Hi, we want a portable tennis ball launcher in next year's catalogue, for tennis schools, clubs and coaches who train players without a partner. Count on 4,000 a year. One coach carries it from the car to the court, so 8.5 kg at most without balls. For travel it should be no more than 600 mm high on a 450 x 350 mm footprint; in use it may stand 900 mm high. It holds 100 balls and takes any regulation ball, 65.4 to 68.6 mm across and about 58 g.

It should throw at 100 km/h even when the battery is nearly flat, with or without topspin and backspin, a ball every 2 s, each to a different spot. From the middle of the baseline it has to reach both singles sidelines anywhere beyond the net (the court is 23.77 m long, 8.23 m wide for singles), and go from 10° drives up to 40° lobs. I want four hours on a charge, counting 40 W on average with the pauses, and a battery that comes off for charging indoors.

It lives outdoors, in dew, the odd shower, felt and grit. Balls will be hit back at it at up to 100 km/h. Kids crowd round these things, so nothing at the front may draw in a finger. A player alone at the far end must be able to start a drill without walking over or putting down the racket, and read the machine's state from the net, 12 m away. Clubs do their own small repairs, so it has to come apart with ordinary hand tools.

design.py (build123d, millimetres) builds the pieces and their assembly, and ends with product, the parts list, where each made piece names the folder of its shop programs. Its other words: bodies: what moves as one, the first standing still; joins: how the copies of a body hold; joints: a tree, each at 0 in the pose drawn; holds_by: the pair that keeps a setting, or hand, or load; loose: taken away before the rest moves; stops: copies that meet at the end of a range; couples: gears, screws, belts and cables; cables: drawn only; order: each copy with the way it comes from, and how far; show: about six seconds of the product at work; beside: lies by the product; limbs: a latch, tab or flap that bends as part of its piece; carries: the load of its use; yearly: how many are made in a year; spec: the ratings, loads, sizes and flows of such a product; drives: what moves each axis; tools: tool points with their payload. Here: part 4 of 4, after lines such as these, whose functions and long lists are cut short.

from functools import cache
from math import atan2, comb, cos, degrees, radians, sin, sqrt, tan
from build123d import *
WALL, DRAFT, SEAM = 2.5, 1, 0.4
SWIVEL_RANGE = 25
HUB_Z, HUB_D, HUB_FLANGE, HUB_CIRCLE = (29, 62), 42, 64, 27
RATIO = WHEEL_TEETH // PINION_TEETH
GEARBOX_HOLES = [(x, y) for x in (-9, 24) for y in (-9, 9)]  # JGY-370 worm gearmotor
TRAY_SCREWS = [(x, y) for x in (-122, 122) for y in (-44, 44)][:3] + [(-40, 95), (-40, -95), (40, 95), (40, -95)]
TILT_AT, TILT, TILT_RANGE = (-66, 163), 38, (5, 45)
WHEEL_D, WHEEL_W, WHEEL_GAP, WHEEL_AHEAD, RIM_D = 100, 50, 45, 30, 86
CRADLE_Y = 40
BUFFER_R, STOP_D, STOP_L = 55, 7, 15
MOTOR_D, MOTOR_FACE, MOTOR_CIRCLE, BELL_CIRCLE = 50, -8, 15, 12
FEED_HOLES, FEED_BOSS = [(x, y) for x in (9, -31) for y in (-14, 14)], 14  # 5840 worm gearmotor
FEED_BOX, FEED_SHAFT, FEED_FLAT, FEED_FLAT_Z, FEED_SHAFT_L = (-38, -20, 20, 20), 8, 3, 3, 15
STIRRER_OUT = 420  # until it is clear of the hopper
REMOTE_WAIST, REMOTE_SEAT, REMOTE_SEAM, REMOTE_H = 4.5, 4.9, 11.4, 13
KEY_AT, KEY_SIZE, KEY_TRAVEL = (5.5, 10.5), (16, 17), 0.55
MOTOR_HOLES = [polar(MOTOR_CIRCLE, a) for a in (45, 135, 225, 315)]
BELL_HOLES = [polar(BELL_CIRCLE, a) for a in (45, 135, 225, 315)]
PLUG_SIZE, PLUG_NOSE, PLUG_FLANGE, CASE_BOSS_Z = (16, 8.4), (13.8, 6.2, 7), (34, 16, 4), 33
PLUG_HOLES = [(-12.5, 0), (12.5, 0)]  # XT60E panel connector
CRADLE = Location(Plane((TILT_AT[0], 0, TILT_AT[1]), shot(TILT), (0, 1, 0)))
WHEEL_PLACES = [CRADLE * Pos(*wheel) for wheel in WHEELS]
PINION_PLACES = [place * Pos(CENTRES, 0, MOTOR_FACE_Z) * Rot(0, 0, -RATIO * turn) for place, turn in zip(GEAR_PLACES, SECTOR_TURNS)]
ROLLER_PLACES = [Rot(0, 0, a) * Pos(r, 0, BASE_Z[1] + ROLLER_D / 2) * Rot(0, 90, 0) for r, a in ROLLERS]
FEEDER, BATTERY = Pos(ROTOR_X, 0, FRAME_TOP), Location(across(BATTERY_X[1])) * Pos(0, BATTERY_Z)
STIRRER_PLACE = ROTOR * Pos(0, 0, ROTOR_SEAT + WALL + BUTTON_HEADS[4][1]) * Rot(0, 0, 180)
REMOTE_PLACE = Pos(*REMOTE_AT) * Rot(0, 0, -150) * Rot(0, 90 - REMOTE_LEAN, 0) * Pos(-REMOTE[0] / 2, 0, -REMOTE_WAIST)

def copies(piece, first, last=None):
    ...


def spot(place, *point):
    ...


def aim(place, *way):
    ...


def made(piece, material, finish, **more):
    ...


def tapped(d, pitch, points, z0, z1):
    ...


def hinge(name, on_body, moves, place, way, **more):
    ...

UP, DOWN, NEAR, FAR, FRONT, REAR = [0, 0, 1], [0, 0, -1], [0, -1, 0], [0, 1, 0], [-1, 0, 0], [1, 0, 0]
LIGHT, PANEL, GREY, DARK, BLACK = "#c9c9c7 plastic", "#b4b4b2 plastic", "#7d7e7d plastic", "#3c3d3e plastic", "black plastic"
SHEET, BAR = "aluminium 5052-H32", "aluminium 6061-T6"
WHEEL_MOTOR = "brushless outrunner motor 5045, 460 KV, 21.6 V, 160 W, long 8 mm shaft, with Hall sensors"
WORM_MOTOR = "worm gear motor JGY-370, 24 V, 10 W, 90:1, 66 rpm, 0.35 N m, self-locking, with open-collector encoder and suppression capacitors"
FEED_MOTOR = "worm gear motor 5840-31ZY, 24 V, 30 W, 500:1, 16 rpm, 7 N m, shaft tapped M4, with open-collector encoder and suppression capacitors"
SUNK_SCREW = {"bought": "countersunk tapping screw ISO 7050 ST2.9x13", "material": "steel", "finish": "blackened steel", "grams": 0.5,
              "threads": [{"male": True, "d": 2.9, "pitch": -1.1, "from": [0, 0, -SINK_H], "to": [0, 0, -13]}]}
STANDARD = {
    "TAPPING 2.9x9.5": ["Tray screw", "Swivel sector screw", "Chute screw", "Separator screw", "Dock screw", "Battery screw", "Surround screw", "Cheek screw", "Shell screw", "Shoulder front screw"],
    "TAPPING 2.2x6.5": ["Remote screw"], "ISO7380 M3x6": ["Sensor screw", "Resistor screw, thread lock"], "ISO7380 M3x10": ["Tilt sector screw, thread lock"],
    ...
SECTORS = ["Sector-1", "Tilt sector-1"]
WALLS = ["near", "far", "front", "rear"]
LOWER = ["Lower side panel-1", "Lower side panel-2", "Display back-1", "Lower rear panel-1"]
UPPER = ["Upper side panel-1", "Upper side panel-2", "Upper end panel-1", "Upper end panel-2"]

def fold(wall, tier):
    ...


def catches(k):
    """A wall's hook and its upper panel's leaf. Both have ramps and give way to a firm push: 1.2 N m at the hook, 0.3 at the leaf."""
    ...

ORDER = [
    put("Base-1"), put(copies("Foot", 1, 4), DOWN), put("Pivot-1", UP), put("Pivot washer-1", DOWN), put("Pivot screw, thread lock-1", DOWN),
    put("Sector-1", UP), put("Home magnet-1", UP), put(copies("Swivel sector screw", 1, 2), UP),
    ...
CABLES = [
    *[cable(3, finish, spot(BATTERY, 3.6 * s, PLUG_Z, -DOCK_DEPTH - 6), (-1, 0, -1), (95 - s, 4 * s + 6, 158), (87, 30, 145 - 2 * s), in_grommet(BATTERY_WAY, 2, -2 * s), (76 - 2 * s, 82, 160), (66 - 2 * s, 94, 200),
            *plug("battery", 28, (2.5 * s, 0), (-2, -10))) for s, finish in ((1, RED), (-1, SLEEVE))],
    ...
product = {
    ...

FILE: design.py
    "pieces": {
        **dict([
            made("Base", "PA6-GF30", "#6c6d6c plastic"), made("Tray", "PC-ABS", "#9a9b9a plastic"), made("Shoulder", "PC-ABS", LIGHT),
            made("Near shell", "PC-ABS", GREY), made("Far shell", "PC-ABS", GREY), made("Near cheek", "PC", "#85868b plastic"), made("Far cheek", "PC", "#85868b plastic"),
            made("Near hatch", "PC-ABS", GREY), made("Far hatch", "PC-ABS", GREY), made("Slot surround", "PC-ABS", "#9a9b9a plastic"), made("Camera cover", "ABS", LIGHT),
            *[made(panel, "PP-GF30", PANEL) for panel in ("Lower side panel", "Upper side panel", "Upper end panel", "Lower rear panel")],
            made("Display back", "PP-GF30", LIGHT), made("Display housing", "PC-ABS", LIGHT), made("Display window", "PC", "#4b4d4c plastic"),
            made("Deck", "PC-ABS", DARK), made("Feed rotor", "acetal (POM)", BLACK), made("Stirrer", "TPU", "black rubber"), made("Vent mesh", "fabric", "black fabric"),
            made("Separator", "stainless spring steel 301", "stainless steel", flexible=True),
            made("Near chute", "ABS", DARK), made("Far chute", "ABS", DARK),
            made("Dock", "PC-ABS V0", DARK), made("Battery lid", "PC-ABS V0", DARK), made("Battery case", "PC-ABS V0", "#b5d24a plastic"),
            made("Floor plate", SHEET, "aluminium"), made("Near upright", SHEET, "aluminium"), made("Far upright", SHEET, "aluminium"),
            made("Bearing plate", SHEET, "aluminium"), made("Motor plate", SHEET, "aluminium"), made("Launcher guard", SHEET, "#505152 paint"),
            made("Pivot", "free-cutting steel 11SMnPb30", "zinc steel"), made("Trunnion", "free-cutting steel 11SMnPb30", "zinc steel"),
            made("Hub", BAR, "aluminium"), made("Bearing housing", BAR, "aluminium"), made("Wheel rim", "aluminium A380", "aluminium"), made("Tread", "TPU", "#55565a rubber"),
            made("Sector", "PA6-GF30", BLACK), made("Tilt sector", "PA6-GF30", BLACK), made("Pinion", "sintered steel", "steel"), made("Rotor hub", "sintered steel", "steel"), made("Roller", "acetal (POM)", "white plastic"),
            made("Main board", "FR4", "green plastic"), made("Display board", "FR4", BLACK), made("Remote board", "FR4", "green plastic"),
            made("Remote case", "PC-ABS", DARK), made("Remote face", "PC-ABS", "#9a9b9a plastic"), made("Remote key", "silicone", "#8a8b8a rubber")]),
        "Wrist band": {"bought": "hook-and-loop watch band 22 mm", "material": "fabric", "finish": "black fabric", "grams": 6},
        **{piece: {"bought": size} for size, pieces in STANDARD.items() for piece in pieces},
        **{piece: SUNK_SCREW for piece in ("Hatch screw", "Shoulder side screw", "Display screw")},
        "Foot": {"bought": "push-in rubber foot 24 x 7, barbed stem for a 14 mm hole", "material": "rubber EPDM", "finish": "#77787a rubber", "grams": 8},
        "Hinge pin": {"bought": "coiled spring pin ISO 8751 3 x 40, light duty", "material": "stainless spring steel 301", "finish": "stainless steel", "grams": 0.8},
        "Pivot washer": {"bought": "washer DIN 440 M6", "material": "steel", "finish": "zinc steel", "grams": 5},
        "Cradle spacer": {"bought": "hexagon standoff M4 x 80, female both ends", "material": "aluminium", "finish": "aluminium", "grams": 11,
                          "threads": tapped(4, 0.7, [(0, 0)], 0, 10) + tapped(4, 0.7, [(0, 0)], 2 * CRADLE_Y, 2 * CRADLE_Y - 10)},
        "Stop post": {"bought": "round standoff 7 x 15, tapped M4 through", "material": "steel", "finish": "zinc steel", "grams": 3, "threads": tapped(4, 0.7, [(0, 0)], 0, STOP_L)},
        "Tilt buffer": {"bought": "rubber sleeve 10 x 8, for a 7 mm post", "material": "rubber EPDM", "finish": "black rubber", "grams": 0.5},
        "Grommet": {"bought": "rubber grommet for a 22 mm hole in 2 mm sheet, bore 16", "material": "rubber EPDM", "finish": "black rubber", "grams": 3},
        "Lead grommet": {"bought": "rubber grommet for a 20 mm hole in 3 mm sheet, bore 14", "material": "rubber EPDM", "finish": "black rubber", "grams": 3},
        "Upright pin": {"bought": "slotted spring pin ISO 8752 4 x 8", "material": "spring steel", "finish": "blackened steel", "grams": 0.5},
        **{piece: {"bought": "mudguard washer 3.2 x 20 x 1", "material": "stainless steel 304", "finish": "stainless steel", "grams": 2.4} for piece in ("Separator washer", "Bush washer")},
        "Tilt bush": {"bought": "rubber bush 16 x 5, 60 Shore A, for a 6 mm sleeve", "material": "rubber EPDM", "finish": "black rubber", "grams": 1},
        "Bush sleeve": {"bought": "round spacer 6 x 6, bore 3.2", "material": "steel", "finish": "zinc steel", "grams": 1},
        "Brake resistor": {"bought": "aluminium-housed wirewound resistor 1 ohm, 25 W", "material": "aluminium", "finish": "aluminium", "grams": 14},
        "Pack pad": {"bought": "self-adhesive foam pad 80 x 50 x 9", "material": "foam", "finish": "black rubber", "grams": 4},
        "Master switch": {"bought": "rocker switch, two-pole changeover, splash-proof, snap-in 30 x 22, 20 A at 24 V DC", "material": "PA6", "finish": BLACK, "grams": 18},
        "Wheel motor stator": {"bought": WHEEL_MOTOR, "material": "steel", "finish": "black paint", "grams": 170, "threads": tapped(4, 0.7, MOTOR_HOLES, CRADLE_Y, CRADLE_Y - 7)},
        "Wheel motor rotor": {"bought": WHEEL_MOTOR, "material": "steel", "finish": "steel", "grams": 130, "threads": tapped(3, 0.5, BELL_HOLES, MOTOR_FACE, MOTOR_FACE + 6)},
        "Worm gearmotor": {"bought": WORM_MOTOR, "material": "steel", "finish": "zinc steel", "grams": 160, "threads": tapped(3, 0.5, GEARBOX_HOLES, 0, 7)},
        "Worm gearmotor shaft": {"bought": WORM_MOTOR, "material": "steel", "finish": "steel", "grams": 10},
        "Feed gearmotor": {"bought": FEED_MOTOR, "material": "steel", "finish": "zinc steel", "grams": 345, "threads": tapped(4, 0.7, FEED_HOLES, 0, -8)},
        "Feed gearmotor shaft": {"bought": FEED_MOTOR, "material": "steel", "finish": "steel", "grams": 20, "threads": tapped(4, 0.7, [(0, 0)], FEED_SHAFT_L, FEED_SHAFT_L - 9)},
        "Home sensor": {"bought": "Hall home switch, flange mount, 5 V, open collector", "material": "PA6", "finish": BLACK, "grams": 3},
        "Ball sensor": {"bought": "infrared reflex light barrier, flange mount, 5 V, open collector", "material": "PC", "finish": BLACK, "grams": 4},
        "Cell pack": {"bought": "lithium-ion battery 6S3P 18650, 21.6 V, 7.8 Ah, 168 Wh, with protection board and thermistor", "material": "steel", "finish": "blue plastic", "grams": 850},
        "Battery plug": {"bought": "panel connector XT60E, female, 30 A, with two M2.5 nuts", "material": "PA6", "finish": "yellow plastic", "grams": 7,
                         "threads": tapped(2.5, 0.45, PLUG_HOLES, WALL, WALL + PLUG_FLANGE[2])},
        "Dock socket": {"bought": "panel connector XT60E, male, 30 A, with two M2.5 nuts", "material": "PA6", "finish": "yellow plastic", "grams": 7,
                        "threads": tapped(2.5, 0.45, PLUG_HOLES, 0, -PLUG_FLANGE[2])}},
    "bodies": {
        "base": ["Base-1", "Pivot-1", "Sector-1", "Home magnet-1", *copies("Foot", 1, 4), *copies("Pivot washer", 1, 2), *copies("Pivot screw, thread lock", 1, 2),
                 *copies("Swivel bearing inner ring", 1, 2), *copies("Swivel sector screw", 1, 2)],
        "body": [*[f"{piece}-1" for piece in (
            "Hub", "Tray", "Floor plate", "Near upright", "Far upright", "Ball sensor", "Near chute", "Far chute", "Deck", "Feed gearmotor", "Separator", "Separator washer", "Separator screw", "Brake resistor", "Main board", "Dock", "Dock socket",
            "Battery lid", "Battery case", "Cell pack", "Pack pad", "Battery plug", "Charging socket", "Socket nut", "Slot surround", "Near shell", "Far shell", "Near cheek", "Far cheek", "Master switch",
            "Near hatch", "Far hatch", "Shoulder", "Camera cover")],
            *[copy for piece, count in {
                "Swivel bearing outer ring": 2, "Hub screw, thread lock": 4, "Roller pin": 4, "Tray screw": len(TRAY_SCREWS), "Worm gearmotor": 2, "Gearmotor screw, thread lock": 8, "Home sensor": 2, "Sensor screw": 6,
                "Floor nut": 6, "Upright screw, thread lock": 6, "Bearing housing": 2, "Housing screw, thread lock": 6, "Shaft bearing outer ring": 2, "Chute screw": 6, "Deck nut": 4, "Deck screw": 4, "Feed motor screw": 4,
                "Upright pin": 4, "Resistor screw, thread lock": 2, "Vent mesh": 2, "Board standoff": 4, "Board screw": 4, "Dock screw": 4, "Battery screw": 4, "Surround screw": 4, "Cheek screw": 10, "Shell screw": 6, "Hatch screw": 4,
                "Shoulder front screw": 2, "Shoulder side screw": 2, "Hinge pin": 8, "Grommet": 5,
                "Deck wave washer": 4, "Feed motor wave washer": 4, "Connector screw": 4}.items() for copy in copies(piece, 1, count)]],
        "cradle": ["Bearing plate-1", "Motor plate-1", "Launcher guard-1", "Stop post-1", "Stop screw, thread lock-1", "Tilt buffer-1", *copies("Lead grommet", 1, 2), "Tilt sector-1", "Home magnet-2",
                   *copies("Tilt bush", 1, 2), *copies("Bush sleeve", 1, 2), *copies("Bush washer", 1, 2), *copies("Tilt sector screw, thread lock", 1, 2), *copies("Trunnion", 1, 2),
                   *copies("Trunnion screw, thread lock", 1, 6), *copies("Shaft bearing inner ring", 1, 2), *copies("Bearing housing", 3, 4), *copies("Housing screw, thread lock", 7, 12),
                   *copies("Shaft bearing outer ring", 3, 4), *copies("Cradle spacer", 1, 3), *copies("Spacer screw, thread lock", 1, 6), *copies("Guard nut", 1, 4), *copies("Guard screw, thread lock", 1, 4),
                   *copies("Wheel motor stator", 1, 2), *copies("Stator screw, thread lock", 1, 8)],
        **{f"{name} wheel": [f"Wheel motor rotor-{k}", f"Wheel rim-{k}", f"Tread-{k}", f"Shaft bearing inner ring-{k + 2}", *copies("Wheel screw, thread lock", 4 * k - 3, 4 * k)]
           for k, name in enumerate(("upper", "lower"), 1)},
        **{f"{name} pinion": [f"Worm gearmotor shaft-{k}", f"Pinion-{k}"] for k, name in enumerate(("swivel", "tilt"), 1)},
        **{f"roller {k}": [f"Roller-{k}"] for k in range(1, 5)},
        "key": ["Remote key-1"], "stirrer": ["Stirrer-1"], "feed rotor": ["Feed gearmotor shaft-1", "Rotor hub-1", "Feed rotor-1", "Rotor screw, thread lock-1"],
        **{f"{wall} lower wall": [LOWER[k], *copies("Hinge pin", 2 * k + 9, 2 * k + 10)]
           + ["Display housing-1", "Display board-1", "Display window-1", *copies("Display screw", 1, 4)] * (wall == "front") for k, wall in enumerate(WALLS)},
        **{f"{wall} upper wall": [UPPER[k]] for k, wall in enumerate(WALLS)}},
    "joins": [
        *[[foot, "Base-1", "press"] for foot in copies("Foot", 1, 4)],
        *[[f"Swivel bearing {ring} ring-{k}", seat, "press"] for k in (1, 2) for ring, seat in (("inner", "Pivot-1"), ("outer", "Hub-1"))],
        *[[f"Shaft bearing outer ring-{k}", f"Bearing housing-{k}", "press"] for k in range(1, 5)],
        *[[f"Shaft bearing inner ring-{k}", shaft, "press"] for k, shaft in enumerate(copies("Trunnion", 1, 2) + copies("Wheel motor rotor", 1, 2), 1)],
        *[join for k in (1, 2) for join in ([f"Pinion-{k}", f"Worm gearmotor shaft-{k}", "glue"], [f"Home magnet-{k}", SECTORS[k - 1], "glue"], [f"Tread-{k}", f"Wheel rim-{k}", "overmould"])],
        *[[f"Tilt bush-{k}", seat, "press"] for k in (1, 2) for seat in ("Tilt sector-1", f"Bush sleeve-{k}")],
        *[[nut, "Floor plate-1", "press"] for nut in copies("Floor nut", 1, 6)],
        *[[nut, "Near upright-1" if k < 2 else "Far upright-1", "press"] for k, nut in enumerate(copies("Deck nut", 1, 4))],
        *[[nut, "Launcher guard-1", "press"] for nut in copies("Guard nut", 1, 4)],
        *[[standoff, "Far upright-1", "press"] for standoff in copies("Board standoff", 1, 4)],
        *[[f"Hinge pin-{k + 1}", "Shoulder-1" if k < 8 else LOWER[k // 2 - 4], "press"] for k in range(16)],
        # A grommet is buttoned into its hole and held by its two lips
        *[[grommet, "Far upright-1" if k else "Near upright-1", "press"] for k, grommet in enumerate(copies("Grommet", 1, 5))],
        *[[grommet, "Motor plate-1", "press"] for grommet in copies("Lead grommet", 1, 2)], *[[pin, "Floor plate-1", "press"] for pin in copies("Upright pin", 1, 4)],
        ["Tilt buffer-1", "Stop post-1", "press"], ["Master switch-1", "Far shell-1", "snap"], ["Vent mesh-1", "Near shell-1", "glue"], ["Vent mesh-2", "Far shell-1", "glue"],
        ["Cell pack-1", "Battery lid-1", "glue"], ["Pack pad-1", "Battery case-1", "glue"],  # by adhesive tape
        ["Battery lid-1", "Dock-1", "snap"],
        ["Camera cover-1", "Shoulder-1", "glue"], ["Display window-1", "Display housing-1", "glue"],  # by double-sided tape, which isn't drawn
        ["Wrist band-1", "Remote case-1", "sew"]],
    "beside": ["Remote case-1"],
    "joints": [
        hinge("swivel", "base", "body", Pos(0, 0, HUB_Z[0]), (0, 0, 1), range=[-SWIVEL_RANGE, SWIVEL_RANGE]),
        hinge("tilt", "body", "cradle", CRADLE, (0, 0, 1), range=[angle - TILT for angle in TILT_RANGE]),
        hinge("upper wheel", "cradle", "upper wheel", WHEEL_PLACES[0], (0, 0, 1)),
        hinge("lower wheel", "cradle", "lower wheel", WHEEL_PLACES[1], (0, 0, -1)),
        hinge("feed", "body", "feed rotor", FEEDER, (0, 0, 1)),
        {"name": "stirrer", "type": "slide", "on": "feed rotor", "moves": "stirrer", "at": spot(STIRRER_PLACE), "axis": UP, "range": [0, STIRRER_OUT], "loose": True},
        hinge("swivel pinion", "body", "swivel pinion", PINION_PLACES[0], (0, 0, 1)),
        hinge("tilt pinion", "body", "tilt pinion", PINION_PLACES[1], (0, 0, 1)),
        *[hinge(f"roller {k}", "body", f"roller {k}", place, (0, 0, 1)) for k, place in enumerate(ROLLER_PLACES, 1)],
        {"name": "talk key", "type": "slide", "on": "base", "moves": "key", "at": spot(REMOTE_PLACE, *KEY_AT, REMOTE_SEAM), "axis": aim(REMOTE_PLACE, 0, 0, -1), "range": [0, KEY_TRAVEL], "holds_by": "hand"},
        *[fold(wall, tier) for tier in ("lower", "upper") for wall in WALLS]],
    "limbs": [limb for k in range(len(WALLS)) for limb in catches(k)],
    "stops": [{"joint": f"{wall} {tier} fold", "at": 0, "between": pair} for k, wall in enumerate(WALLS) for tier, pair in (("lower", [LOWER[k], "Shoulder-1"]), ("upper", [UPPER[k], LOWER[k]]))],
    "couples": [{"follows": f"{name} pinion", "drive": name, "ratio": RATIO, "between": [f"Pinion-{k}", SECTORS[k - 1]]} for k, name in enumerate(("swivel", "tilt"), 1)],
    "drives": [
        *[{"joint": name, "by": [f"Worm gearmotor-{k}", f"Worm gearmotor shaft-{k}"], "rated": 2.5, "peak": 6, "speed": 40, "brake": True} for k, name in enumerate(("swivel", "tilt"), 1)],
        *[{"joint": f"{name} wheel", "by": [f"Wheel motor stator-{k}", f"Wheel motor rotor-{k}"], "rated": 0.2, "peak": 0.25, "speed": 45600} for k, name in enumerate(("upper", "lower"), 1)],
        {"joint": "feed", "by": ["Feed gearmotor-1", "Feed gearmotor shaft-1"], "rated": 7, "peak": 10, "speed": 85}],
    "tools": [{"on": "Tread-2", "at": spot(CRADLE, WHEEL_AHEAD, -WHEEL_GAP / 2, 0), "payload_kg": 0.058}],
    "cables": CABLES,
    "order": ORDER,
    "carries": [{"on": ["Deck-1", "Feed rotor-1"], "newtons": 57}],  # a hundred balls
    "show": [{"move": {"swivel": 22, "tilt": -28, "upper wheel": 1080, "lower wheel": 1080, "feed": 120}, "light": True, "seconds": 2},
             {"move": {"swivel": -22, "tilt": 6, "upper wheel": 2520, "lower wheel": 2160, "feed": 240}, "seconds": 2.5},
             {"move": {"swivel": 0, "tilt": 0, "upper wheel": 3600, "lower wheel": 3600, "feed": 360}, "seconds": 1.5}],
    "spec": {"grams": 8500, "volts": 21.6, "watts": 40, "run_hours": 4, "use": "outdoor", "rpm": 7600}}
